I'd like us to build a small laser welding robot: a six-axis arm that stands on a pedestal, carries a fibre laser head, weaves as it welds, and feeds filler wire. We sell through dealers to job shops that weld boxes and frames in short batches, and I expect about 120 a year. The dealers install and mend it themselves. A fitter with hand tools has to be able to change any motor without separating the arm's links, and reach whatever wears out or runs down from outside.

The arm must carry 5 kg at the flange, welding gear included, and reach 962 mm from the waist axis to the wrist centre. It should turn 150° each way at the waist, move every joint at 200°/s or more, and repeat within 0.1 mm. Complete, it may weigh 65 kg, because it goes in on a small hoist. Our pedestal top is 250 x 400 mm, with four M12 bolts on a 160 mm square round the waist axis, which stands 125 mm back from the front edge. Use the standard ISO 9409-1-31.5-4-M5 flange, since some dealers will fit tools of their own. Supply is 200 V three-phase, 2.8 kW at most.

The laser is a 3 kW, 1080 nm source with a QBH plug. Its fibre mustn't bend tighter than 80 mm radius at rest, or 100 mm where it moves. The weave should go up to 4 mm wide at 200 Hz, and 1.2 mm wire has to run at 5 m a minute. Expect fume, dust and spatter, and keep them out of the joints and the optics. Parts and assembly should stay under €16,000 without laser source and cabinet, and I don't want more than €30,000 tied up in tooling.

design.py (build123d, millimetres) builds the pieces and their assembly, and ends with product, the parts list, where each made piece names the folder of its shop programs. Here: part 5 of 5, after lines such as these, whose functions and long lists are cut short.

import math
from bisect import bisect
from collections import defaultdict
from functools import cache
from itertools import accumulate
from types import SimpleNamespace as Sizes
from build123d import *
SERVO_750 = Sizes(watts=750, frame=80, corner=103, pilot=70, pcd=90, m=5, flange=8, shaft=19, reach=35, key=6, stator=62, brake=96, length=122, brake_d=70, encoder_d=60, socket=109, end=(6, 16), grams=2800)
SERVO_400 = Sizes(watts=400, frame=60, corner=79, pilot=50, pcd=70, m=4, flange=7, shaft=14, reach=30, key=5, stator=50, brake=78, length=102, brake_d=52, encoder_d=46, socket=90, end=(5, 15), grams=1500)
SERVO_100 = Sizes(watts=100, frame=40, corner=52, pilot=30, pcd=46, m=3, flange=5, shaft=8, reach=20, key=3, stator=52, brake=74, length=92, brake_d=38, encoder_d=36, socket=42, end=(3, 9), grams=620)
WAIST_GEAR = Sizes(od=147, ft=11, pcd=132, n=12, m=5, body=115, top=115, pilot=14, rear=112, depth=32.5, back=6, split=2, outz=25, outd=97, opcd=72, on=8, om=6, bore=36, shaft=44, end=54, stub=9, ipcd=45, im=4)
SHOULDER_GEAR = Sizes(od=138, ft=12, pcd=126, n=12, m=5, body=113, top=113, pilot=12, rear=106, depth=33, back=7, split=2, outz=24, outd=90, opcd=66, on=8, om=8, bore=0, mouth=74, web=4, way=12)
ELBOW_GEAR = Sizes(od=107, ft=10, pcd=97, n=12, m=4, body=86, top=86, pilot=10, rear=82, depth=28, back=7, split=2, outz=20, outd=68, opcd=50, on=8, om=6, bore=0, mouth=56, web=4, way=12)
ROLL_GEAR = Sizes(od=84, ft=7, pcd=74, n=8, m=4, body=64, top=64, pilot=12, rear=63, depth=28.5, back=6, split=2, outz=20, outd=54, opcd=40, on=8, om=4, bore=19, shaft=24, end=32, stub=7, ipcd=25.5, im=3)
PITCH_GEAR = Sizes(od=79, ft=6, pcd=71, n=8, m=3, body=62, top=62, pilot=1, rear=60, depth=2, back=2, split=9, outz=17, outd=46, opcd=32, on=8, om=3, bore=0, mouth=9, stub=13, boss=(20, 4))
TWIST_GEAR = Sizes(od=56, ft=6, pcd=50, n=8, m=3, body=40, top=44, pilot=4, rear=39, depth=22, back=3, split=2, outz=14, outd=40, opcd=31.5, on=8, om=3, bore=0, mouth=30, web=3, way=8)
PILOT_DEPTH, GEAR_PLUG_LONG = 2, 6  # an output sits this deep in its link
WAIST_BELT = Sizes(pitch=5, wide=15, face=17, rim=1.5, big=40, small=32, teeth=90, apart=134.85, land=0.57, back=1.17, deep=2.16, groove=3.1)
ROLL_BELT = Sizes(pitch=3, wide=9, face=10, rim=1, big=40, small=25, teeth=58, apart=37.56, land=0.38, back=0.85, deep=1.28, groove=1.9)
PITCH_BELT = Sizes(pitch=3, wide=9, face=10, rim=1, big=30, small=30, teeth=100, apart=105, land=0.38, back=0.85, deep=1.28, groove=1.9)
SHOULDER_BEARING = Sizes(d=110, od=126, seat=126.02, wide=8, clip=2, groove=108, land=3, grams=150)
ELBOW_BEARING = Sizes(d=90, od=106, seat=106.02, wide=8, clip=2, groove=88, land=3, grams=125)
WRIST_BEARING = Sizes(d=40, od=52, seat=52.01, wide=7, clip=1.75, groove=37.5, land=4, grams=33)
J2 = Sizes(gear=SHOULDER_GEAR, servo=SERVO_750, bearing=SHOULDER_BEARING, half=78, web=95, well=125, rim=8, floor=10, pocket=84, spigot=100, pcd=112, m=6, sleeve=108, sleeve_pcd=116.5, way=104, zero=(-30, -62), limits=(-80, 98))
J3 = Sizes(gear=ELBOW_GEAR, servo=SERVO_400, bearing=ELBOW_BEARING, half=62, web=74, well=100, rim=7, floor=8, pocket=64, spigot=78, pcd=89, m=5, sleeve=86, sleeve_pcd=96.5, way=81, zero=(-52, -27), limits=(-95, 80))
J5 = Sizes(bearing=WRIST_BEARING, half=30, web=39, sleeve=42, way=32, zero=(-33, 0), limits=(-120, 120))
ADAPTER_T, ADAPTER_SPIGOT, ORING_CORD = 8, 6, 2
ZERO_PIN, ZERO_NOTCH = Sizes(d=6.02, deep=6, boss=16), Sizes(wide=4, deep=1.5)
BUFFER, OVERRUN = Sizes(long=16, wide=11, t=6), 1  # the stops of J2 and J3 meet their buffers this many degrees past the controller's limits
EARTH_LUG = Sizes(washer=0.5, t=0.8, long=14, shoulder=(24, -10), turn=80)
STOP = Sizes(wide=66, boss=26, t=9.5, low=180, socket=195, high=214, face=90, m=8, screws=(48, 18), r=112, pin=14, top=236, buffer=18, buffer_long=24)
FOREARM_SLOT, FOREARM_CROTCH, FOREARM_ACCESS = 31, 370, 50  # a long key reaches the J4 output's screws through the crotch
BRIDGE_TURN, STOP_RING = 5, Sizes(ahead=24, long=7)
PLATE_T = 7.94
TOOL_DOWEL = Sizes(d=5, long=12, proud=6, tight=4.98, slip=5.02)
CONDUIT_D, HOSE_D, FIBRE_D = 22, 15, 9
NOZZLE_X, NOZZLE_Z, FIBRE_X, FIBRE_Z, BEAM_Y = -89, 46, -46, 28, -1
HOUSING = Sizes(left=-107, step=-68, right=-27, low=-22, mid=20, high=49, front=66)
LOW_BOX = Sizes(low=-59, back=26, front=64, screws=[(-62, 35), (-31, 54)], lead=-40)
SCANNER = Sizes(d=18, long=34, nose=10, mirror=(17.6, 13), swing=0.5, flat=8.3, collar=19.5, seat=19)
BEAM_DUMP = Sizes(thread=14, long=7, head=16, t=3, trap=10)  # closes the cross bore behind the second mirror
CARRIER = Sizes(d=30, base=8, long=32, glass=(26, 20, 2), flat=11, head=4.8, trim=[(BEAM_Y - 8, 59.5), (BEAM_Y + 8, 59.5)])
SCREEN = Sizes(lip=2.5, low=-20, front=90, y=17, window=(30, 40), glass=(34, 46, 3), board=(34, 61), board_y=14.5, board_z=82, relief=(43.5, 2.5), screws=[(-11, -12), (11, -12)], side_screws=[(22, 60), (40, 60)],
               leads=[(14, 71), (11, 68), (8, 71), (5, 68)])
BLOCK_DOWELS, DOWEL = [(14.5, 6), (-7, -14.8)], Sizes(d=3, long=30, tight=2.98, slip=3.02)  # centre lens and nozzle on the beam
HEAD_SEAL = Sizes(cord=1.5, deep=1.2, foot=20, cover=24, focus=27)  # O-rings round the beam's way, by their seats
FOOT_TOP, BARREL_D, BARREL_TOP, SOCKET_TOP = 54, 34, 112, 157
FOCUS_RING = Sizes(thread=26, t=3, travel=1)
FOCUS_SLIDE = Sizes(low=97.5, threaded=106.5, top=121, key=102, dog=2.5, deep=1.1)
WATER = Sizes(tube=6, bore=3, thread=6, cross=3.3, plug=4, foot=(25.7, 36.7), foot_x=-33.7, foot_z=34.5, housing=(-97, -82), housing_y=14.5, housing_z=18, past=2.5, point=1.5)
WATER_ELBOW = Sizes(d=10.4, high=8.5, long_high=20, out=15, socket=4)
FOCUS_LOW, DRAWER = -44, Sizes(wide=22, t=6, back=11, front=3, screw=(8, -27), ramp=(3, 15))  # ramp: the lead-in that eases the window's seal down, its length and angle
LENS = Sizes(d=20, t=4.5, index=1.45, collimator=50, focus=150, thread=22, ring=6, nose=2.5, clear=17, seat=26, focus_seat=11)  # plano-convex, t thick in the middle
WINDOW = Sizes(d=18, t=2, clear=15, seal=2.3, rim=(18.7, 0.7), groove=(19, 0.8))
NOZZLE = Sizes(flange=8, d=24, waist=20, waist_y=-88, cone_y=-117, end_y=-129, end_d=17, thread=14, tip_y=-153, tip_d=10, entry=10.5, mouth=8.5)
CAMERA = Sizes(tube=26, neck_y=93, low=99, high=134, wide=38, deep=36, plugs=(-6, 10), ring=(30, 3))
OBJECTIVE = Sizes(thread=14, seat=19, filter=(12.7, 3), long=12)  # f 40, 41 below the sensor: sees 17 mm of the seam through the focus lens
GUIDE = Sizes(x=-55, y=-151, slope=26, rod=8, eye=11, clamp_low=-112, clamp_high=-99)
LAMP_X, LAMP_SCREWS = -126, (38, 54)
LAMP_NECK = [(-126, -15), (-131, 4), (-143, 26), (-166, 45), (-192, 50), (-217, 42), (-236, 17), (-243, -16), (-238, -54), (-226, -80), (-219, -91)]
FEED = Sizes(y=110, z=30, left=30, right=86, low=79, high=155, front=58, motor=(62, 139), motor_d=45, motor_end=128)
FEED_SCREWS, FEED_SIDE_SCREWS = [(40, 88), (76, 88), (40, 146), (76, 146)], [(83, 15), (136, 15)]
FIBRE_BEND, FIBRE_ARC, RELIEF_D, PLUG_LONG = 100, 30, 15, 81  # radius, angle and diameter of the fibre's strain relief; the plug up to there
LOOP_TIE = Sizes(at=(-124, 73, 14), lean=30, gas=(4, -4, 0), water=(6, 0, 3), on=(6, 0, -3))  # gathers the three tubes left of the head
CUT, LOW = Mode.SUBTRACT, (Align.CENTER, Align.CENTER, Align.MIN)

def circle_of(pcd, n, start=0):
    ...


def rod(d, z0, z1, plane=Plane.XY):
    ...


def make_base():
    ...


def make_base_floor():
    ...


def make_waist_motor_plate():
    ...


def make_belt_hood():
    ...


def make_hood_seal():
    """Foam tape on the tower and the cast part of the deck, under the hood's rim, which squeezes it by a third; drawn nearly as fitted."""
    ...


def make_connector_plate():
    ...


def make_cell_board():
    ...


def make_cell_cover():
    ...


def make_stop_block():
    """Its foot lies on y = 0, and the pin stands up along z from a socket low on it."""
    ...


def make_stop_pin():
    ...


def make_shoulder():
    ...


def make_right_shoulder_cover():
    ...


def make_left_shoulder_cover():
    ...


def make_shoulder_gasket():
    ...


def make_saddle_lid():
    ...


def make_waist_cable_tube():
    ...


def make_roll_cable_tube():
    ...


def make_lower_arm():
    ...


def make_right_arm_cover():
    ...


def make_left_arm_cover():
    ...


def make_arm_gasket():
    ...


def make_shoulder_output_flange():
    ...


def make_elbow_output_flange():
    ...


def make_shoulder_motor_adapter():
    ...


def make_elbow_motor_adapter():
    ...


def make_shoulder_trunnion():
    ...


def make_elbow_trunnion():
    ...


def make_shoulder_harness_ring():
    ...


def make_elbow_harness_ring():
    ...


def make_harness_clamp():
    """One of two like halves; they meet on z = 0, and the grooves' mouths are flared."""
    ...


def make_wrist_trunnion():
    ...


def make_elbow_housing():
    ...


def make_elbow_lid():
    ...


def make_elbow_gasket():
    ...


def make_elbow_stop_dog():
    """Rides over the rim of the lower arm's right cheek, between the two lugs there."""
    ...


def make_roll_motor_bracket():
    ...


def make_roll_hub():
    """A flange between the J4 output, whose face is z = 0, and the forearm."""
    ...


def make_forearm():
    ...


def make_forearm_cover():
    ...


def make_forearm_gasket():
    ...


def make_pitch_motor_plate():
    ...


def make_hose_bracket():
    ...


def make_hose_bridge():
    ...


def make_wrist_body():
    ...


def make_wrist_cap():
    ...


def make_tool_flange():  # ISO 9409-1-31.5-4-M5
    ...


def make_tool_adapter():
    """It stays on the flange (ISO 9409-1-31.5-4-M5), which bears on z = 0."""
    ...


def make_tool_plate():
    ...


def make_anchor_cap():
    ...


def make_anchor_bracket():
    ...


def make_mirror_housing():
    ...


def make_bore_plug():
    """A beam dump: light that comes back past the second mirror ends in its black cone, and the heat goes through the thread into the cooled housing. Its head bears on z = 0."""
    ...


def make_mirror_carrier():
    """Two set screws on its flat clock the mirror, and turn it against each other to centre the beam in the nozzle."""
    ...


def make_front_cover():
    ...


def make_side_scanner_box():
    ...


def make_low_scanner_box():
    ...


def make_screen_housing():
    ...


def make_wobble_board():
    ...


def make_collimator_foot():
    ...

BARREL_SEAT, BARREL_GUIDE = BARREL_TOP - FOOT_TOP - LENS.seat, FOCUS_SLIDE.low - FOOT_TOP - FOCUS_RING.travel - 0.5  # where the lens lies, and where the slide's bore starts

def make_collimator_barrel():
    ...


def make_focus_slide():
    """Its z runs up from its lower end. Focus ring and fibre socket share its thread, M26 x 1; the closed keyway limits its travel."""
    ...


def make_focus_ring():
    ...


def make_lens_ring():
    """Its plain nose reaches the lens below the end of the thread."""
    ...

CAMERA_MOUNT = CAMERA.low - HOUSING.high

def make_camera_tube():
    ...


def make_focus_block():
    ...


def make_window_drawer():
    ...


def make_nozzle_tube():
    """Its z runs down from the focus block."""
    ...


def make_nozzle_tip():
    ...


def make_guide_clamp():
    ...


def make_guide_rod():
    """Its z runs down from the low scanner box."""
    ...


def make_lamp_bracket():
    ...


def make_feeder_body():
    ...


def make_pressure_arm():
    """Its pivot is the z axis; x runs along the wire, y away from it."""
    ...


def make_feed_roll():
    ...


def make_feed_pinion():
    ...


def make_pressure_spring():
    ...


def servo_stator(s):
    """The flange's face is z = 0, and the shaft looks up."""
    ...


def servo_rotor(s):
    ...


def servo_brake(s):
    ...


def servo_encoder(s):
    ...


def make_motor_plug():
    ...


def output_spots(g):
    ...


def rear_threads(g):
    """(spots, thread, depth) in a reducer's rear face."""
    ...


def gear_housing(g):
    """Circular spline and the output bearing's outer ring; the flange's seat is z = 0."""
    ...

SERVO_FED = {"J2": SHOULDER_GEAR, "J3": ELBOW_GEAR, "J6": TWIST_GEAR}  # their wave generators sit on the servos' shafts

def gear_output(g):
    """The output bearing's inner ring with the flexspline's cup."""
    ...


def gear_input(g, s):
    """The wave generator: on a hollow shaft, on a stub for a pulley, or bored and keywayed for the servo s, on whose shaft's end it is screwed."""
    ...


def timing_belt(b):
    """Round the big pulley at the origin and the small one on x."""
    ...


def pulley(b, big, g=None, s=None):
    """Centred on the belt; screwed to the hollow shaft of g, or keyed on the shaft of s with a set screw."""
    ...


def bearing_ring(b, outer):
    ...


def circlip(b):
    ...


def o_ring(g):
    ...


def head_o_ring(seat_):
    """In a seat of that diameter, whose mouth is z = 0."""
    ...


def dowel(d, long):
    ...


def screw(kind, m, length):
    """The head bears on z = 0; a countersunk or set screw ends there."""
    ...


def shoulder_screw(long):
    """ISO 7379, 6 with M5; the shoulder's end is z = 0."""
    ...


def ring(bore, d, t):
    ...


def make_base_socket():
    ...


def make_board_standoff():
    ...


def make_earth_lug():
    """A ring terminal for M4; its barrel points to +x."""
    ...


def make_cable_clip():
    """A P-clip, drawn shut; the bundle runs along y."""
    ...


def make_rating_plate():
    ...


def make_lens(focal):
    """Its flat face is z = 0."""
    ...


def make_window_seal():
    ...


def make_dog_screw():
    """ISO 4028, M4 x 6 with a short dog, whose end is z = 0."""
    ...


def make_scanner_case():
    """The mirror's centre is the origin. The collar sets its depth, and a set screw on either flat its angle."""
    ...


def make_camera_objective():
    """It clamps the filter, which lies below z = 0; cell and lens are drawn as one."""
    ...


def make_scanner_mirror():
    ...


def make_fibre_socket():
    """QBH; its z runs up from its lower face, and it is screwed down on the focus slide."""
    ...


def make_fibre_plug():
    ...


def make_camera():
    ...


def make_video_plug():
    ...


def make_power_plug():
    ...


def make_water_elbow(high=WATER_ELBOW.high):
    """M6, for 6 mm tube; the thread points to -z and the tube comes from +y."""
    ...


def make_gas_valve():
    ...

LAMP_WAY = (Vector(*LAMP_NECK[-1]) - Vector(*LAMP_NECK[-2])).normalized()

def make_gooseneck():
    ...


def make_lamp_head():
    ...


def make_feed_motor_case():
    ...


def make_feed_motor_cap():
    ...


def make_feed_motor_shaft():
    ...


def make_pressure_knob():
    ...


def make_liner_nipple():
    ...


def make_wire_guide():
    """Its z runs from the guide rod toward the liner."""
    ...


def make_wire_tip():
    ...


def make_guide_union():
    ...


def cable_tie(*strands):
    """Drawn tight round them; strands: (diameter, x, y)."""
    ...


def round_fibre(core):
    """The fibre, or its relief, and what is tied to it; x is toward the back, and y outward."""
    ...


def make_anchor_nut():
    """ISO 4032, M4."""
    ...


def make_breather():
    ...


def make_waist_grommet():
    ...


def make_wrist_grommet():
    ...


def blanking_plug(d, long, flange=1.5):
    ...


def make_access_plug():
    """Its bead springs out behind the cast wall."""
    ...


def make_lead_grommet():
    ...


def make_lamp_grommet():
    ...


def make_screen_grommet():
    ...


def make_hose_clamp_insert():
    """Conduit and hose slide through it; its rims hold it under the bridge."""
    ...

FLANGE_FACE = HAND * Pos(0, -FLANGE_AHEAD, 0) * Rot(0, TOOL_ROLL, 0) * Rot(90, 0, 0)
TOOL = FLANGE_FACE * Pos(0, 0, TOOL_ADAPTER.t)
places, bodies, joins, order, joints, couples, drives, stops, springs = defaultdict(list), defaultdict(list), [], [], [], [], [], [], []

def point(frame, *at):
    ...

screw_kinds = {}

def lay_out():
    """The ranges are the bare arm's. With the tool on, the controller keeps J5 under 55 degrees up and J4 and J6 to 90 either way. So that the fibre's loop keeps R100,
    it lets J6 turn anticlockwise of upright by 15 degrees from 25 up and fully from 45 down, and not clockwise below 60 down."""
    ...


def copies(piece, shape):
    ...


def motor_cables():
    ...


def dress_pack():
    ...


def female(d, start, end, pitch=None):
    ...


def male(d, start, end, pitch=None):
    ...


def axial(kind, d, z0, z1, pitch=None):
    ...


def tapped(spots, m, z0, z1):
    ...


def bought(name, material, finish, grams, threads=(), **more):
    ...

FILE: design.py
def bought_pieces():
    # Cap screws are class 10.9. All screws go in with medium threadlocker, and each servo's flange is bedded in sealant; neither is listed as a join
    out = {name: {"bought": f"{kind} M{m}x{length}", "finish": "blackened steel" if kind == "ISO4026" else "zinc steel"} for name, (kind, m, length) in screw_kinds.items()}
    for s, torque in ((SERVO_750, 2.39), (SERVO_400, 1.27), (SERVO_100, 0.32)):
        name = f"AC servo motor {s.watts} W, 200 V, {s.frame} frame, {torque} N m, 6000 rpm, with shaft seal, 24 V spring brake and 17-bit multi-turn absolute encoder"
        for part, material, finish, share in (("stator", "steel", "black paint", 0.58), ("rotor", "steel", "bright steel", 0.2), ("brake", "steel", "dark grey paint", 0.18), ("encoder", "PBT-GF30", "#a02020 plastic", 0.04)):
            out[f"Servo {s.watts} W {part}"] = bought(name, material, finish, round(s.grams * share), [axial(female, s.end[0], s.reach, s.reach - s.end[1])] * (part == "rotor"))
    for joint, g, kind, grams in (("J1", WAIST_GEAR, "hollow-shaft unit size 32, 80 to 1, 118 N m", 4360), ("J2", SHOULDER_GEAR, "high-torque unit size 32, 100 to 1, 178 N m", 3200),
                                  ("J3", ELBOW_GEAR, "high-torque unit size 25, 80 to 1, 82 N m", 1500), ("J4", ROLL_GEAR, "hollow-shaft unit size 17, 50 to 1, 16 N m", 950),
                                  ("J5", PITCH_GEAR, "flat unit size 17 with input shaft, 50 to 1, 11 N m", 420), ("J6", TWIST_GEAR, "compact unit size 14 for a 40 frame servo, 50 to 1, 5.4 N m", 300)):
        name, (spots, m, depth) = f"strain wave reducer, {kind}, sealed, with crossed roller output bearing", rear_threads(g)
        out[f"{joint} reducer housing"] = bought(name, "alloy steel", "grey steel", round(0.62 * grams), tapped(spots, m, -g.depth, depth - g.depth))
        plugged = [axial(female, g.way, g.outz, g.outz - GEAR_PLUG_LONG - 2, 1)] if joint in SERVO_FED else []
        out[f"{joint} reducer output"] = bought(name, "bearing steel", "bright steel", round(0.27 * grams), tapped(output_spots(g), g.om, g.outz, g.outz - min(2 * g.om + 2, g.outz - g.split - 1.5)) + plugged)
        out[f"{joint} wave generator"] = bought(name, "alloy steel", "bright steel", round(0.11 * grams), tapped(circle_of(g.ipcd, 6), g.im, -g.depth - g.stub, -g.depth - 0.9) if g.bore else ())
    for piece, b, teeth, bore, grams in (("J1 reducer pulley", WAIST_BELT, WAIST_BELT.big, 36, 100), ("J1 motor pulley", WAIST_BELT, WAIST_BELT.small, 19, 90), ("J4 reducer pulley", ROLL_BELT, ROLL_BELT.big, 19, 24),
                                         ("J4 motor pulley", ROLL_BELT, ROLL_BELT.small, 8, 12), ("J5 pulley", PITCH_BELT, PITCH_BELT.big, 8, 18)):
        keyed = [] if "reducer" in piece else [female(3, (-bore / 2, 0, 0), (b.deep + b.land - teeth * b.pitch / 2 / math.pi, 0, 0))]
        out[piece] = bought(f"timing pulley HTD {b.pitch}M, {teeth} teeth, {b.wide} mm belt, bore {bore}, {'keyway' if keyed else 'six holes'}", "aluminium 6061", "aluminium", grams, keyed)
    for joint, b, grams in (("J1", WAIST_BELT, 23), ("J4", ROLL_BELT, 4), ("J5", PITCH_BELT, 7)):
        out[f"{joint} belt"] = bought(f"timing belt HTD {b.pitch}M, {b.wide} wide, endless, {b.teeth * b.pitch} long", "rubber", "black rubber", grams, flexible=True)
    for label, j in (("Shoulder", J2), ("Elbow", J3), ("Wrist", J5)):
        b = j.bearing
        for ring_ in ("inner", "outer"):
            out[f"{label} bearing {ring_} ring"] = bought(f"sealed thin section ball bearing {b.d} x {b.od} x {b.wide}", "bearing steel", "ground steel", b.grams / 2)
        out[f"{label} circlip"] = bought(f"external {'circlip DIN 471' if j is J5 else 'snap ring, light series'}, {b.d} x {b.clip}", "spring steel", "blackened steel", round(b.d * b.clip / 12), flexible=True)
        if j is not J5:
            out[f"{label} O-ring"] = bought(f"O-ring {j.gear.mouth - 4} x {ORING_CORD}, NBR", "rubber NBR", "black rubber", 1)
    feed = "worm gear motor 24 V 25 W, 120 rpm, 1.2 N m, for wire feeders"
    feed_threads = tapped(FEED_SCREWS, 4, PLATE_T, PLATE_T + 10) + [female(4, (FEED.right, *p), (FEED.right - 8, *p)) for p in FEED_SIDE_SCREWS]
    scanner = "galvanometer scanner motor 18 mm, 15 V 1.5 A, with position sensor and 1080 nm mirror for a 12 mm aperture"
    neck_end = Vector(*LAMP_NECK[-1])
    return out | {
        "Motor plug": bought("keyed right-angle hybrid servo plug with cord grip and latching crimp contacts: phases, earth, brake and encoder, 250 V 15 A", "PA6-GF30", "black plastic", 9),
        **{f"Reducer plug M{d}": bought(f"sealing screw plug M{d} x 1 x {GEAR_PLUG_LONG}, thread precoated with sealant", "steel", "blackened steel", d / 3, [axial(male, d, 0, -GEAR_PLUG_LONG, 1)]) for d in (8, 12)},
        "Stop sleeve": bought("polyurethane buffer bush 14 x 18 x 24, 90 Shore A", "TPU", "black rubber", 3),
        "Stop buffer": bought("polyurethane buffer pad 16 x 11 x 6, 90 Shore A", "TPU", "black rubber", 1.3),
        "Hood seal": bought("self-adhesive EPDM foam tape 6 x 5", "foam", "black rubber", 2),
        "Breather": bought("push-in breather plug 5 with membrane", "TPE", "grey plastic", 0.4),
        **{name: bought(f"blanking plug for a {d} hole", "rubber NBR", "black rubber", grams) for name, d, grams in (("Zero hole plug", 6, 0.3), ("Access plug", FOREARM_ACCESS, 12))},
        **{f"{name} O-ring": bought(f"O-ring {d - 3} x {HEAD_SEAL.cord}, FKM", "rubber FKM", "black rubber", 0.2) for name, d in (("Collimator", HEAD_SEAL.foot), ("Cover", HEAD_SEAL.cover), ("Focus", HEAD_SEAL.focus))},
        "Base socket": bought("heavy-duty bulkhead socket size 10 B, keyed, modular: 20 contacts of 16 A, 50 of 4 A, and earth", "aluminium A380", "grey paint", 190),
        "Board standoff": bought("hexagon standoff M3 x 6, male and female", "brass", "brass", 1, [axial(male, 3, 0, -3), axial(female, 3, 6, 1)]),
        "Earth lug": bought("crimp ring terminal M4 for 2.5 mm2 earth wire", "copper", "tin", 1),
        "Cable clip": bought("nylon P-clip 6 mm, 10 wide, M4, black", "PA6", "black plastic", 0.65, flexible=True),
        "Serrated washer": bought("serrated lock washer DIN 6798 A, M4", "spring steel", "zinc steel", 0.1),
        "Rating plate": bought("self-adhesive aluminium rating plate 65 x 44", "aluminium", "aluminium", 4),
        "Flange dowel": {"bought": "ISO2338 5x20"}, "Hub dowel": {"bought": "ISO2338 5x12"}, "Tool dowel": {"bought": "ISO2338 5x12"}, "Head dowel": {"bought": "ISO2338 3x30"},
        "Anchor nut": {"bought": "ISO4032 M4", "finish": "zinc steel"},
        "Dichroic mirror": bought("dichroic mirror 26 x 20 x 2, reflects 1080 nm, passes visible light", "glass", "clear", 2),
        "Collimator lens": bought("plano-convex fused silica collimator lens 20, f 50, coated for 1080 nm", "glass", "clear", 3),
        "Focus lens": bought("plano-convex fused silica focus lens 20, f 150, coated for 1080 nm", "glass", "clear", 3),
        "Protective window": bought("fused silica protective window 18 x 2", "glass", "clear", 1),
        "Window seal": bought("spring-loaded PTFE window seal 18 x 15 x 2.7, with snap-in rim", "PTFE", "white plastic", 1),
        "Dog screw": bought("set screw with short dog point ISO 4028, M4 x 6", "alloy steel", "blackened steel", 0.4, [axial(male, 4, 1.25, 6)]),
        "Scanner case": bought(scanner, "steel", "black paint", 48), "Scanner mirror": bought(scanner, "glass", "chrome", 2),
        "Touchscreen": bought("2 inch TFT touchscreen module, SPI, 3.3 V", "glass", "#3a3fd0 plastic", 10),
        "Fibre socket": bought("QBH fibre socket with locking collar and plug contact", "stainless steel 304", "stainless steel", 160, [axial(female, FOCUS_RING.thread, 0, FOCUS_SLIDE.top - BARREL_TOP, 1)]),
        "Fibre plug": bought("QBH fibre plug, water-cooled, 4 kW, with strain relief", "stainless steel 304", "stainless steel", 180),
        "Camera": bought("C-mount seam camera, 12 V 2 W", "aluminium 6061", "#9a1c22 paint", 80, [axial(female, 25.4, 0, 6, 25.4 / 32)]),
        "Camera objective": bought("achromat objective f 40 in a cell M14 x 1", "glass", "black paint", 3, [axial(male, OBJECTIVE.thread, 5, OBJECTIVE.long, 1)]),
        "Camera filter": bought("short-pass filter 12.7 x 3, blocks 1080 nm to OD 6", "glass", "clear", 1),
        "Camera lock ring": bought("C-mount lock ring 30 x 3", "aluminium 6061", "black paint", 2, [axial(female, 25.4, 0, CAMERA.ring[1], 25.4 / 32)]),
        "Video plug": bought("video plug", "brass", "#b8742a plastic", 7), "Power plug": bought("DC plug 5.5 x 2.1", "PVC", "#8c1c24 plastic", 3),
        **{name: bought(f"{kind} push-in elbow M6 for 6 mm water tube, swivelling, 10 bar", "brass", "nickel", grams, [axial(male, WATER.thread, 0, -4)]) for name, kind, grams in (("Water elbow", "compact", 8), ("Long water elbow", "extended", 12))},
        "Water plug": bought("sealing screw plug M4 x 3, thread precoated with sealant, 10 bar", "stainless steel 316", "stainless steel", 0.3, [axial(male, WATER.plug, 0, -3)]),
        **{name: bought(f"slit cable grommet, {what}", "rubber NBR", "black rubber", grams) for name, what, grams in (
            ("Waist grommet", "30 x 8, six ways", 5), ("Wrist grommet", "32 x 6, for a 6 cable", 5), ("Lead grommet", "6.6 x 3", 0.3),
            ("Lamp grommet", "4.2 x 3", 0.1), ("Screen grommet", "14 x 7, four ways", 0.2))},
        "Hose clamp insert": bought("split sliding insert 46 x 22 x 38, for a conduit 22 and a hose 15", "PA6", "black plastic", 18),
        "Conduit stop ring": bought("split ring that snaps into the corrugations of a conduit 22", "PA6", "black plastic", 2),
        "Gas valve": bought("needle valve M5 with push-in for 4 mm argon tube, 10 bar", "brass", "nickel", 25, [axial(male, 5, 0, -5)]),
        "Gooseneck": bought("gooseneck 7 mm x 300, M8 both ends, holds 0.2 N m", "steel", "chrome", 55, [male(8, (LAMP_X, -23, 0), (LAMP_X, -31, 0)), male(8, neck_end + LAMP_WAY * 3, neck_end + LAMP_WAY * 9)]),
        "Lamp head": bought("blue LED spot lamp 12 to 24 V 3 W, M8", "aluminium 6061", "chrome", 26, [axial(female, 8, 0, 7)]),
        "Wire guide": bought("wire guide tube 4 x 55 for 1.2 wire", "stainless steel 304", "stainless steel", 4, [axial(male, 4, -23, -19), axial(male, 4, 27, 32)]),
        "Wire tip": bought("wire guide tip M4 for 1.2 wire", "copper", "#4a3a38 paint", 1, [axial(female, 4, -19, -23)]),
        "Guide union": bought("brass liner union with lock nuts, M4", "brass", "brass", 18, [axial(female, 4, 27, 32)]),
        "Liner nipple": bought("brass liner nipple M6", "brass", "brass", 10, [axial(male, 6, 0, -9)]),
        "Feed motor case": bought(feed, "aluminium A380", "grey paint", 730, feed_threads), "Feed motor shaft": bought(feed, "steel", "bright steel", 20), "Feed motor cap": bought(feed, "steel", "light grey paint", 40),
        "Roll axle": bought("shoulder screw ISO 7379, 6 x 12, M5", "alloy steel", "blackened steel", 6, [axial(male, 5, 0, -9.5)]),
        "Arm pivot": bought("shoulder screw ISO 7379, 6 x 10, M5", "alloy steel", "blackened steel", 6, [axial(male, 5, 0, -9.5)]),
        "Shim ring": bought("shim ring DIN 988, 4 x 6.5 x 0.6", "steel", "bright steel", 0.1),
        "Presser inner ring": {"bought": "BEARING 624"}, "Presser outer ring": {"bought": "BEARING 624"},
        **{name: bought("cable tie 2.5 x 100", "PA6", "black plastic", 0.3, flexible=True) for name in ("Cable tie", "Wide cable tie", "Narrow cable tie")},
        "Pressure knob": bought("knurled thumb screw M4 x 30", "PA6", "black plastic", 6, [axial(male, 4, 0, -30)]),
    }


WHITE, AL, CAST, STEEL = "#e4e8ee paint", "aluminium 6061-T6", "aluminium A356", "steel C45"
MADE = {
    ("cast iron", "black paint"): ["Base"],
    (CAST, WHITE): ["Shoulder", "Lower arm", "Elbow housing", "Forearm"],
    (AL, WHITE): ["Wrist body"],
    ("PA12", WHITE): ["Right shoulder cover", "Left shoulder cover", "Right arm cover", "Left arm cover", "Elbow lid", "Forearm cover", "Wrist cap"],
    ("PA12", "black paint"): ["Belt hood", "Cell cover"],
    ("PA12", "black plastic"): ["Harness clamp", "Anchor bracket", "Anchor cap"],
    ("rubber NBR", "black rubber"): ["Shoulder harness ring", "Elbow harness ring"],
    ("foam", "grey rubber"): ["Shoulder gasket", "Arm gasket", "Elbow gasket", "Forearm gasket"],
    ("aluminium 5052-H32", WHITE): ["Saddle lid"],
    ("mild steel S235", "black paint"): ["Connector plate", "Base floor"],
    ("FR4", "green plastic"): ["Cell board", "Wobble board"],
    ("acetal (POM)", "black plastic"): ["Waist cable tube", "Roll cable tube"],
    (STEEL, "blackened steel"): ["Stop block", "Shoulder output flange", "Elbow output flange", "Shoulder trunnion", "Elbow trunnion", "Wrist trunnion", "Roll hub", "Tool flange", "Feed roll", "Feed pinion"],
    (STEEL, WHITE): ["Elbow stop dog"],
    ("structural steel S355", "blackened steel"): ["Stop pin"],
    (AL, "aluminium"): ["Waist motor plate", "Shoulder motor adapter", "Elbow motor adapter", "Roll motor bracket", "Pitch motor plate", "Hose bracket", "Hose bridge", "Guide clamp", "Lamp bracket", "Lens ring", "Mirror carrier", "Tool adapter"],
    (AL, "black anodised aluminium"): ["Bore plug", "Focus slide"],
    (AL, "#85837b anodised aluminium"): ["Mirror housing", "Front cover", "Side scanner box", "Low scanner box", "Collimator foot", "Collimator barrel", "Focus ring", "Focus block", "Window drawer", "Nozzle tube"],
    (AL, "#9c9c9c anodised aluminium"): ["Tool plate"],
    (AL, "dark grey anodised aluminium"): ["Screen housing", "Camera tube", "Feeder body", "Pressure arm"],
    ("copper", "copper"): ["Nozzle tip"],
    ("stainless steel 303", "stainless steel"): ["Guide rod"],
    ("spring steel", "bright steel"): ["Pressure spring"],
}
# Threads between two made pieces
PLANNED = {
    "Mirror housing": [female(20, (NOZZLE_X, HOUSING.high, NOZZLE_Z), (NOZZLE_X, HOUSING.high - 9, NOZZLE_Z), 1), female(BEAM_DUMP.thread, (HOUSING.right, BEAM_Y, NOZZLE_Z), (HOUSING.right - BEAM_DUMP.long, BEAM_Y, NOZZLE_Z), 1)],
    "Bore plug": [axial(male, BEAM_DUMP.thread, -2, -BEAM_DUMP.long, 1)],
    "Camera tube": [axial(male, 20, -2, -8, 1), axial(male, 25.4, CAMERA_MOUNT - 4.5, CAMERA_MOUNT + 4.5, 25.4 / 32), axial(female, OBJECTIVE.thread, OBJECTIVE.seat + 15, OBJECTIVE.seat + 6.5, 1)],
    "Collimator foot": [female(24, (FIBRE_X, FOOT_TOP, FIBRE_Z), (FIBRE_X, FOOT_TOP - 7.2, FIBRE_Z), 1)],
    "Collimator barrel": [axial(male, 24, -2, -7, 1), axial(female, LENS.thread, BARREL_GUIDE, BARREL_SEAT + 4.2, 1)],
    "Focus slide": [axial(male, FOCUS_RING.thread, FOCUS_SLIDE.threaded - FOCUS_SLIDE.low, FOCUS_SLIDE.top - FOCUS_SLIDE.low, 1)],
    "Focus ring": [axial(female, FOCUS_RING.thread, 0, FOCUS_RING.t, 1)],
    "Lens ring": [axial(male, LENS.thread, LENS.nose, LENS.ring, 1)],
    "Focus block": [female(LENS.thread, (NOZZLE_X, HOUSING.low - HEAD_SEAL.deep, NOZZLE_Z), (NOZZLE_X, HOUSING.low - 6.2, NOZZLE_Z), 1)],
    "Nozzle tube": [axial(female, NOZZLE.thread, FOCUS_LOW - NOZZLE.end_y, FOCUS_LOW - NOZZLE.end_y - 7.2, 1)],
    "Nozzle tip": [axial(male, NOZZLE.thread, -2, -6.5, 1)],
    "Low scanner box": [female(6, (GUIDE.x, LOW_BOX.low, NOZZLE_Z), (GUIDE.x, LOW_BOX.low + 7.8, NOZZLE_Z))],
    "Guide rod": [axial(male, 6, -2, -7)],
}


def made_pieces():
    return {name: {"folder": name.lower().replace(" ", "_"), "material": material, "finish": finish, **({"threads": PLANNED[name]} if name in PLANNED else {})} for (material, finish), names in MADE.items() for name in names}


if __name__ == "__main__":
    lay_out()
    assembly = Compound(children=[
        places["Base"][0] * make_base(),  # Base-1
        places["Shoulder"][0] * make_shoulder(),  # Shoulder-1
        places["Lower arm"][0] * make_lower_arm(),  # Lower arm-1
        places["Elbow housing"][0] * make_elbow_housing(),  # Elbow housing-1
        places["Forearm"][0] * make_forearm(),  # Forearm-1
        places["Wrist body"][0] * make_wrist_body(),  # Wrist body-1
        places["Right shoulder cover"][0] * make_right_shoulder_cover(),  # Right shoulder cover-1
        places["Left shoulder cover"][0] * make_left_shoulder_cover(),  # Left shoulder cover-1
        places["Right arm cover"][0] * make_right_arm_cover(),  # Right arm cover-1
        places["Left arm cover"][0] * make_left_arm_cover(),  # Left arm cover-1
        places["Elbow lid"][0] * make_elbow_lid(),  # Elbow lid-1
        *copies("Forearm cover", make_forearm_cover()),  # Forearm cover
        places["Wrist cap"][0] * make_wrist_cap(),  # Wrist cap-1
        places["Belt hood"][0] * make_belt_hood(),  # Belt hood-1
        places["Cell cover"][0] * make_cell_cover(),  # Cell cover-1
        *copies("Harness clamp", make_harness_clamp()),  # Harness clamp
        places["Anchor bracket"][0] * make_anchor_bracket(),  # Anchor bracket-1
        places["Anchor cap"][0] * make_anchor_cap(),  # Anchor cap-1
        places["Shoulder harness ring"][0] * make_shoulder_harness_ring(),  # Shoulder harness ring-1
        places["Elbow harness ring"][0] * make_elbow_harness_ring(),  # Elbow harness ring-1
        *copies("Shoulder gasket", make_shoulder_gasket()),  # Shoulder gasket
        *copies("Arm gasket", make_arm_gasket()),  # Arm gasket
        places["Elbow gasket"][0] * make_elbow_gasket(),  # Elbow gasket-1
        *copies("Forearm gasket", make_forearm_gasket()),  # Forearm gasket
        places["Saddle lid"][0] * make_saddle_lid(),  # Saddle lid-1
        places["Connector plate"][0] * make_connector_plate(),  # Connector plate-1
        places["Base floor"][0] * make_base_floor(),  # Base floor-1
        places["Cell board"][0] * make_cell_board(),  # Cell board-1
        places["Wobble board"][0] * make_wobble_board(),  # Wobble board-1
        places["Waist cable tube"][0] * make_waist_cable_tube(),  # Waist cable tube-1
        places["Roll cable tube"][0] * make_roll_cable_tube(),  # Roll cable tube-1
        places["Stop block"][0] * make_stop_block(),  # Stop block-1
        places["Stop pin"][0] * make_stop_pin(),  # Stop pin-1
        places["Elbow stop dog"][0] * make_elbow_stop_dog(),  # Elbow stop dog-1
        places["Shoulder output flange"][0] * make_shoulder_output_flange(),  # Shoulder output flange-1
        places["Elbow output flange"][0] * make_elbow_output_flange(),  # Elbow output flange-1
        places["Shoulder trunnion"][0] * make_shoulder_trunnion(),  # Shoulder trunnion-1
        places["Elbow trunnion"][0] * make_elbow_trunnion(),  # Elbow trunnion-1
        places["Wrist trunnion"][0] * make_wrist_trunnion(),  # Wrist trunnion-1
        places["Roll hub"][0] * make_roll_hub(),  # Roll hub-1
        places["Tool flange"][0] * make_tool_flange(),  # Tool flange-1
        *copies("Feed roll", make_feed_roll()),  # Feed roll
        places["Feed pinion"][0] * make_feed_pinion(),  # Feed pinion-1
        places["Waist motor plate"][0] * make_waist_motor_plate(),  # Waist motor plate-1
        places["Shoulder motor adapter"][0] * make_shoulder_motor_adapter(),  # Shoulder motor adapter-1
        places["Elbow motor adapter"][0] * make_elbow_motor_adapter(),  # Elbow motor adapter-1
        places["Roll motor bracket"][0] * make_roll_motor_bracket(),  # Roll motor bracket-1
        places["Pitch motor plate"][0] * make_pitch_motor_plate(),  # Pitch motor plate-1
        places["Hose bracket"][0] * make_hose_bracket(),  # Hose bracket-1
        places["Hose bridge"][0] * make_hose_bridge(),  # Hose bridge-1
        places["Guide clamp"][0] * make_guide_clamp(),  # Guide clamp-1
        places["Lamp bracket"][0] * make_lamp_bracket(),  # Lamp bracket-1
        *copies("Lens ring", make_lens_ring()),  # Lens ring
        places["Mirror carrier"][0] * make_mirror_carrier(),  # Mirror carrier-1
        places["Mirror housing"][0] * make_mirror_housing(),  # Mirror housing-1
        places["Front cover"][0] * make_front_cover(),  # Front cover-1
        places["Side scanner box"][0] * make_side_scanner_box(),  # Side scanner box-1
        places["Low scanner box"][0] * make_low_scanner_box(),  # Low scanner box-1

        places["Collimator foot"][0] * make_collimator_foot(),  # Collimator foot-1
        places["Collimator barrel"][0] * make_collimator_barrel(),  # Collimator barrel-1
        places["Focus ring"][0] * make_focus_ring(),  # Focus ring-1
        places["Focus slide"][0] * make_focus_slide(),  # Focus slide-1
        places["Bore plug"][0] * make_bore_plug(),  # Bore plug-1
        places["Tool adapter"][0] * make_tool_adapter(),  # Tool adapter-1
        places["Focus block"][0] * make_focus_block(),  # Focus block-1
        places["Window drawer"][0] * make_window_drawer(),  # Window drawer-1
        places["Nozzle tube"][0] * make_nozzle_tube(),  # Nozzle tube-1
        places["Tool plate"][0] * make_tool_plate(),  # Tool plate-1
        places["Screen housing"][0] * make_screen_housing(),  # Screen housing-1
        places["Camera tube"][0] * make_camera_tube(),  # Camera tube-1
        places["Feeder body"][0] * make_feeder_body(),  # Feeder body-1
        *copies("Pressure arm", make_pressure_arm()),  # Pressure arm
        places["Nozzle tip"][0] * make_nozzle_tip(),  # Nozzle tip-1
        places["Guide rod"][0] * make_guide_rod(),  # Guide rod-1
        *copies("Pressure spring", make_pressure_spring()),  # Pressure spring
        places["J1 reducer housing"][0] * gear_housing(WAIST_GEAR),  # J1 reducer housing-1
        places["J1 reducer output"][0] * gear_output(WAIST_GEAR),  # J1 reducer output-1
        places["J1 wave generator"][0] * gear_input(WAIST_GEAR, SERVO_750),  # J1 wave generator-1
        places["J1 reducer pulley"][0] * pulley(WAIST_BELT, True, WAIST_GEAR),  # J1 reducer pulley-1
        *copies("Servo 750 W stator", servo_stator(SERVO_750)),  # Servo 750 W stator
        *copies("Servo 750 W rotor", servo_rotor(SERVO_750)),  # Servo 750 W rotor
        *copies("Servo 750 W brake", servo_brake(SERVO_750)),  # Servo 750 W brake
        *copies("Servo 750 W encoder", servo_encoder(SERVO_750)),  # Servo 750 W encoder
        *copies("Motor plug", make_motor_plug()),  # Motor plug
        places["J1 motor pulley"][0] * pulley(WAIST_BELT, False, s=SERVO_750),  # J1 motor pulley-1
        places["Base socket"][0] * make_base_socket(),  # Base socket-1
        *copies("Serrated washer", ring(4.3, 8, EARTH_LUG.washer)),  # Serrated washer
        *copies("Earth lug", make_earth_lug()),  # Earth lug
        *copies("Board standoff", make_board_standoff()),  # Board standoff
        places["Rating plate"][0] * make_rating_plate(),  # Rating plate-1
        places["Stop sleeve"][0] * ring(STOP.pin - 0.2, STOP.buffer, STOP.buffer_long),  # Stop sleeve-1
        *copies("Stop buffer", Box(BUFFER.long, BUFFER.wide, BUFFER.t, align=LOW)),  # Stop buffer
        places["Hood seal"][0] * make_hood_seal(),  # Hood seal-1
        places["Breather"][0] * make_breather(),  # Breather-1
        *copies("Zero hole plug", blanking_plug(ZERO_PIN.d, 6)),  # Zero hole plug
        *copies("Reducer plug M12", screw("ISO4026", 12, GEAR_PLUG_LONG)),  # Reducer plug M12
        places["Reducer plug M8"][0] * screw("ISO4026", 8, GEAR_PLUG_LONG),  # Reducer plug M8-1
        places["J1 belt"][0] * timing_belt(WAIST_BELT),  # J1 belt-1
        places["Waist grommet"][0] * make_waist_grommet(),  # Waist grommet-1
        places["J2 reducer housing"][0] * gear_housing(SHOULDER_GEAR),  # J2 reducer housing-1
        places["J2 reducer output"][0] * gear_output(SHOULDER_GEAR),  # J2 reducer output-1
        places["J2 wave generator"][0] * gear_input(SHOULDER_GEAR, SERVO_750),  # J2 wave generator-1
        places["Shoulder O-ring"][0] * o_ring(SHOULDER_GEAR),  # Shoulder O-ring-1
        places["Shoulder bearing inner ring"][0] * bearing_ring(SHOULDER_BEARING, False),  # Shoulder bearing inner ring-1
        places["Shoulder bearing outer ring"][0] * bearing_ring(SHOULDER_BEARING, True),  # Shoulder bearing outer ring-1
        places["Shoulder circlip"][0] * circlip(SHOULDER_BEARING),  # Shoulder circlip-1
        places["J3 reducer housing"][0] * gear_housing(ELBOW_GEAR),  # J3 reducer housing-1
        places["J3 reducer output"][0] * gear_output(ELBOW_GEAR),  # J3 reducer output-1
        places["J3 wave generator"][0] * gear_input(ELBOW_GEAR, SERVO_400),  # J3 wave generator-1
        places["Elbow O-ring"][0] * o_ring(ELBOW_GEAR),  # Elbow O-ring-1
        places["Servo 400 W stator"][0] * servo_stator(SERVO_400),  # Servo 400 W stator-1
        places["Servo 400 W rotor"][0] * servo_rotor(SERVO_400),  # Servo 400 W rotor-1
        places["Servo 400 W brake"][0] * servo_brake(SERVO_400),  # Servo 400 W brake-1
        places["Servo 400 W encoder"][0] * servo_encoder(SERVO_400),  # Servo 400 W encoder-1
        places["Elbow bearing inner ring"][0] * bearing_ring(ELBOW_BEARING, False),  # Elbow bearing inner ring-1
        places["Elbow bearing outer ring"][0] * bearing_ring(ELBOW_BEARING, True),  # Elbow bearing outer ring-1
        places["Elbow circlip"][0] * circlip(ELBOW_BEARING),  # Elbow circlip-1
        places["J4 reducer housing"][0] * gear_housing(ROLL_GEAR),  # J4 reducer housing-1
        places["J4 reducer output"][0] * gear_output(ROLL_GEAR),  # J4 reducer output-1
        places["J4 wave generator"][0] * gear_input(ROLL_GEAR, SERVO_100),  # J4 wave generator-1
        places["J4 reducer pulley"][0] * pulley(ROLL_BELT, True, ROLL_GEAR),  # J4 reducer pulley-1
        *copies("Servo 100 W stator", servo_stator(SERVO_100)),  # Servo 100 W stator
        *copies("Servo 100 W rotor", servo_rotor(SERVO_100)),  # Servo 100 W rotor
        *copies("Servo 100 W brake", servo_brake(SERVO_100)),  # Servo 100 W brake
        *copies("Servo 100 W encoder", servo_encoder(SERVO_100)),  # Servo 100 W encoder
        places["J4 motor pulley"][0] * pulley(ROLL_BELT, False, s=SERVO_100),  # J4 motor pulley-1
        places["J4 belt"][0] * timing_belt(ROLL_BELT),  # J4 belt-1
        places["Hub dowel"][0] * dowel(5, 12),  # Hub dowel-1
        places["Access plug"][0] * make_access_plug(),  # Access plug-1
        places["J5 reducer housing"][0] * gear_housing(PITCH_GEAR),  # J5 reducer housing-1
        places["J5 reducer output"][0] * gear_output(PITCH_GEAR),  # J5 reducer output-1
        places["J5 wave generator"][0] * gear_input(PITCH_GEAR, SERVO_100),  # J5 wave generator-1
        *copies("J5 pulley", pulley(PITCH_BELT, True, s=SERVO_100)),  # J5 pulley
        places["Wrist bearing inner ring"][0] * bearing_ring(WRIST_BEARING, False),  # Wrist bearing inner ring-1
        places["Wrist bearing outer ring"][0] * bearing_ring(WRIST_BEARING, True),  # Wrist bearing outer ring-1
        places["Wrist circlip"][0] * circlip(WRIST_BEARING),  # Wrist circlip-1
        places["J5 belt"][0] * timing_belt(PITCH_BELT),  # J5 belt-1
        places["J6 reducer housing"][0] * gear_housing(TWIST_GEAR),  # J6 reducer housing-1
        places["J6 reducer output"][0] * gear_output(TWIST_GEAR),  # J6 reducer output-1
        places["J6 wave generator"][0] * gear_input(TWIST_GEAR, SERVO_100),  # J6 wave generator-1
        places["Wrist grommet"][0] * make_wrist_grommet(),  # Wrist grommet-1
        places["Cable clip"][0] * make_cable_clip(),  # Cable clip-1
        places["Flange dowel"][0] * dowel(5, 20),  # Flange dowel-1
        places["Hose clamp insert"][0] * make_hose_clamp_insert(),  # Hose clamp insert-1
        places["Conduit stop ring"][0] * ring(CONDUIT_D - 1, CONDUIT_D + 4, STOP_RING.long),  # Conduit stop ring-1
        places["Dichroic mirror"][0] * Box(CARRIER.glass[0], CARRIER.glass[2], CARRIER.glass[1]),  # Dichroic mirror-1
        *copies("Scanner case", make_scanner_case()),  # Scanner case
        *copies("Scanner mirror", make_scanner_mirror()),  # Scanner mirror
        places["Touchscreen"][0] * Box(*SCREEN.glass),  # Touchscreen-1
        places["Screen grommet"][0] * make_screen_grommet(),  # Screen grommet-1
        *copies("Water plug", screw("ISO4026", WATER.plug, 3)),  # Water plug
        *copies("Water elbow", make_water_elbow()),  # Water elbow
        places["Long water elbow"][0] * make_water_elbow(WATER_ELBOW.long_high),  # Long water elbow-1
        places["Dog screw"][0] * make_dog_screw(),  # Dog screw-1
        *copies("Tool dowel", dowel(TOOL_DOWEL.d, TOOL_DOWEL.long)),  # Tool dowel
        places["Collimator lens"][0] * make_lens(LENS.collimator),  # Collimator lens-1
        places["Fibre socket"][0] * make_fibre_socket(),  # Fibre socket-1
        places["Camera"][0] * make_camera(),  # Camera-1
        places["Camera filter"][0] * rod(OBJECTIVE.filter[0], 0, OBJECTIVE.filter[1]),  # Camera filter-1
        places["Camera objective"][0] * make_camera_objective(),  # Camera objective-1
        places["Camera lock ring"][0] * ring(25.4, *CAMERA.ring),  # Camera lock ring-1
        places["Cover O-ring"][0] * head_o_ring(HEAD_SEAL.cover),  # Cover O-ring-1
        places["Collimator O-ring"][0] * head_o_ring(HEAD_SEAL.foot),  # Collimator O-ring-1
        places["Focus O-ring"][0] * head_o_ring(HEAD_SEAL.focus),  # Focus O-ring-1
        *copies("Head dowel", dowel(DOWEL.d, DOWEL.long)),  # Head dowel
        places["Video plug"][0] * make_video_plug(),  # Video plug-1
        places["Power plug"][0] * make_power_plug(),  # Power plug-1
        places["Focus lens"][0] * make_lens(LENS.focus),  # Focus lens-1
        places["Protective window"][0] * rod(WINDOW.d - 0.1, 0, WINDOW.t),  # Protective window-1
        places["Window seal"][0] * make_window_seal(),  # Window seal-1
        *copies("Lead grommet", make_lead_grommet()),  # Lead grommet
        places["Wire guide"][0] * make_wire_guide(),  # Wire guide-1
        places["Wire tip"][0] * make_wire_tip(),  # Wire tip-1
        places["Guide union"][0] * make_guide_union(),  # Guide union-1
        places["Gas valve"][0] * make_gas_valve(),  # Gas valve-1
        places["Gooseneck"][0] * make_gooseneck(),  # Gooseneck-1
        places["Lamp grommet"][0] * make_lamp_grommet(),  # Lamp grommet-1
        places["Lamp head"][0] * make_lamp_head(),  # Lamp head-1
        places["Feed motor case"][0] * make_feed_motor_case(),  # Feed motor case-1
        places["Feed motor shaft"][0] * make_feed_motor_shaft(),  # Feed motor shaft-1
        places["Feed motor cap"][0] * make_feed_motor_cap(),  # Feed motor cap-1
        *copies("Shim ring", ring(4, 6.5, 0.6)),  # Shim ring
        *copies("Presser inner ring", ring(4, 6.9, 5)),  # Presser inner ring
        *copies("Presser outer ring", ring(7.1, 13, 5)),  # Presser outer ring
        *copies("Roll axle", shoulder_screw(12)),  # Roll axle
        *copies("Arm pivot", shoulder_screw(10)),  # Arm pivot
        *copies("Pressure knob", make_pressure_knob()),  # Pressure knob
        *copies("Liner nipple", make_liner_nipple()),  # Liner nipple
        places["Fibre plug"][0] * make_fibre_plug(),  # Fibre plug-1
        *copies("Cable tie", cable_tie(*round_fibre(FIBRE_D))),  # Cable tie
        *copies("Wide cable tie", cable_tie(*round_fibre(RELIEF_D))),  # Wide cable tie
        places["Narrow cable tie"][0] * cable_tie(LOOP_TIE.gas, LOOP_TIE.water, LOOP_TIE.on),  # Narrow cable tie-1
        places["Anchor nut"][0] * make_anchor_nut(),  # Anchor nut-1
        *copies("Countersunk screw M3x10", screw("ISO10642", 3, 10)),  # Countersunk screw M3x10
        *copies("Countersunk screw M5x16", screw("ISO10642", 5, 16)),  # Countersunk screw M5x16
        places["Set screw M3x4"][0] * screw("ISO4026", 3, 4),  # Set screw M3x4-1
        *copies("Set screw M3x5", screw("ISO4026", 3, 5)),  # Set screw M3x5
        *copies("Set screw M3x6", screw("ISO4026", 3, 6)),  # Set screw M3x6
        places["Set screw M4x5"][0] * screw("ISO4026", 4, 5),  # Set screw M4x5-1
        *copies("Set screw M4x8", screw("ISO4026", 4, 8)),  # Set screw M4x8
        places["Set screw M4x10"][0] * screw("ISO4026", 4, 10),  # Set screw M4x10-1
        *copies("Set screw M5x5", screw("ISO4026", 5, 5)),  # Set screw M5x5
        *copies("Cap screw M2x5", screw("ISO4762", 2, 5)),  # Cap screw M2x5
        *copies("Cap screw M3x5", screw("ISO4762", 3, 5)),  # Cap screw M3x5
        *copies("Cap screw M3x6", screw("ISO4762", 3, 6)),  # Cap screw M3x6
        *copies("Cap screw M3x8", screw("ISO4762", 3, 8)),  # Cap screw M3x8
        *copies("Cap screw M3x10", screw("ISO4762", 3, 10)),  # Cap screw M3x10
        *copies("Cap screw M3x12", screw("ISO4762", 3, 12)),  # Cap screw M3x12
        *copies("Cap screw M3x16", screw("ISO4762", 3, 16)),  # Cap screw M3x16
        *copies("Cap screw M3x20", screw("ISO4762", 3, 20)),  # Cap screw M3x20
        *copies("Cap screw M3x25", screw("ISO4762", 3, 25)),  # Cap screw M3x25
        *copies("Cap screw M3x35", screw("ISO4762", 3, 35)),  # Cap screw M3x35
        places["Cap screw M4x6"][0] * screw("ISO4762", 4, 6),  # Cap screw M4x6-1
        *copies("Cap screw M4x8", screw("ISO4762", 4, 8)),  # Cap screw M4x8
        *copies("Cap screw M4x10", screw("ISO4762", 4, 10)),  # Cap screw M4x10
        *copies("Cap screw M4x12", screw("ISO4762", 4, 12)),  # Cap screw M4x12
        *copies("Cap screw M4x14", screw("ISO4762", 4, 14)),  # Cap screw M4x14
        *copies("Cap screw M4x16", screw("ISO4762", 4, 16)),  # Cap screw M4x16
        *copies("Cap screw M4x25", screw("ISO4762", 4, 25)),  # Cap screw M4x25
        *copies("Cap screw M4x35", screw("ISO4762", 4, 35)),  # Cap screw M4x35
        *copies("Cap screw M5x14", screw("ISO4762", 5, 14)),  # Cap screw M5x14
        *copies("Cap screw M5x16", screw("ISO4762", 5, 16)),  # Cap screw M5x16
        *copies("Cap screw M5x20", screw("ISO4762", 5, 20)),  # Cap screw M5x20
        *copies("Cap screw M5x50", screw("ISO4762", 5, 50)),  # Cap screw M5x50
        *copies("Cap screw M6x16", screw("ISO4762", 6, 16)),  # Cap screw M6x16
        *copies("Cap screw M6x20", screw("ISO4762", 6, 20)),  # Cap screw M6x20
        *copies("Cap screw M8x20", screw("ISO4762", 8, 20)),  # Cap screw M8x20
        *copies("Button screw M3x5", screw("ISO7380", 3, 5)),  # Button screw M3x5
        *copies("Button screw M3x8", screw("ISO7380", 3, 8)),  # Button screw M3x8
        places["Button screw M4x8"][0] * screw("ISO7380", 4, 8),  # Button screw M4x8-1
        *copies("Button screw M4x12", screw("ISO7380", 4, 12)),  # Button screw M4x12
        *copies("Button screw M4x20", screw("ISO7380", 4, 20)),  # Button screw M4x20
        places["Button screw M6x10"][0] * screw("ISO7380", 6, 10),  # Button screw M6x10-1
        *copies("Button screw M6x20", screw("ISO7380", 6, 20)),  # Button screw M6x20
        *copies("Button screw M8x20", screw("ISO7380", 8, 20)),  # Button screw M8x20
    ])

    product = {
        "name": "Six-axis fibre laser welding robot",
        "yearly": 120,
        "pieces": made_pieces() | bought_pieces(),
        "bodies": dict(bodies),
        "joins": joins,
        "joints": joints,
        "couples": couples,
        "stops": stops,
        "springs": springs,
        # Each rated torque is the lesser of the reducer's own and the motor's at 70 % efficiency. The brakes hold the motors' rated torque.
        "drives": drives,
        "tools": [{"on": "Tool flange-1", "at": point(FLANGE_FACE), "payload_kg": 5}],
        # Rails, all from the cabinet through the base socket or the conduit: 200 V three-phase from six servo drivers (peak 14 A for J1 and J2, 8.5 A for J3, 3 A each for J4 to J6);
        # 24 V 2.5 A for the six brakes, one driver output each; 5 V 0.6 A for the encoders; 15 V 4 A for the wobble board; 24 V 2.5 A from the feeder's driver; 12 V 0.2 A for the camera.
        # Each rail has its fuse in the cabinet. Its stop button drops the laser's enable, has the drivers brake the arm, and then drops their contactor and the brakes' 24 V. The tool carries 24 V at most.
        # 1 to 6: one bundle each to the plugs of J1 to J6, of loose high-flex ETFE cores in a braided sleeve, which twist where a jacketed cable would not: phases and earth
        # (0.75 mm2 for J1 and J2, which draw 4.5 A at their rating, 0.5 for J3, 0.25 for the rest), a brake pair and three screened encoder pairs. Their earth cores bond the links that carry motors.
        # The contacts are crimped and tested on the bench, drawn through the arm, and then latched into plugs and socket, from which they unlatch to free a link or a belt.
        # 7, 8: 3.6 V from the cell board to the socket's encoder backup contacts; 9, 10: protective earth to the base and the shoulder.
        # 11: conduit for the fibre and the leads; 12: hose for the tubes; 13: fibre, whose sheath carries the plug contact's loop; 14, 15: wire liner; 16: feed motor; 17, 18: camera video and supply;
        # 19: 15 V and RS-485 to the wobble board, whose two bridges drive the scanners by 20 and 21 and whose switch feeds the lamp by 22 and 23; 24: argon; 25 to 28: cooling water; 29: touchscreen; 30: filler wire.
        # Fibre, leads and tubes run on inside conduit and hose to the cabinets, unbroken; they are drawn to the mouths only
        "cables": motor_cables() + dress_pack(),
        "order": order,
        "stands": False,
        "mounted": ["Base-1"],
        "spec": {"grams": 57000, "volts": 200, "watts": 2800, "mates": [["Tool flange-1", "PCD 31.5"], ["Base-1", "holes 160"]],
                 "flows": [{"of": "argon", "bar": 0.2, "in": point(TOOL, LAMP_X, FOCUS_LOW - 4, NOZZLE_Z - 6), "out": point(TOOL, NOZZLE_X, NOZZLE.tip_y + 2, NOZZLE_Z), "bore": 2},
                           {"of": "water", "bar": 3, "in": point(places["Water elbow"][0], 0, 2, WATER_ELBOW.high), "out": point(places["Long water elbow"][0], 0, 2, WATER_ELBOW.long_high), "bore": WATER.bore},
                           {"of": "water", "bar": 3, "in": point(places["Water elbow"][2], 0, 2, WATER_ELBOW.high), "out": point(places["Water elbow"][1], 0, 2, WATER_ELBOW.high), "bore": WATER.bore}]},
        "show": [
            {"move": {"J1": -25, "J2": 22, "J3": -8, "J4": 12, "J5": -14, "J6": 5}, "seconds": 1.5},
            {"move": {"J1": 25, "J2": 26, "J3": -14, "J4": -12, "J5": -12, "J6": -15, "feed": 720, "scanner 1": SCANNER.swing, "scanner 2": SCANNER.swing}, "seconds": 2.5, "steady": True},
            {"move": {"J1": 70, "J2": -15, "J3": -88, "J4": 45, "J5": 70, "J6": -60, "scanner 1": -SCANNER.swing, "scanner 2": -SCANNER.swing}, "seconds": 1.5},
            {"move": {"J1": 0, "J2": 0, "J3": 0, "J4": 0, "J5": 0, "J6": 0, "scanner 1": 0, "scanner 2": 0}, "seconds": 1.5},
        ],
    }
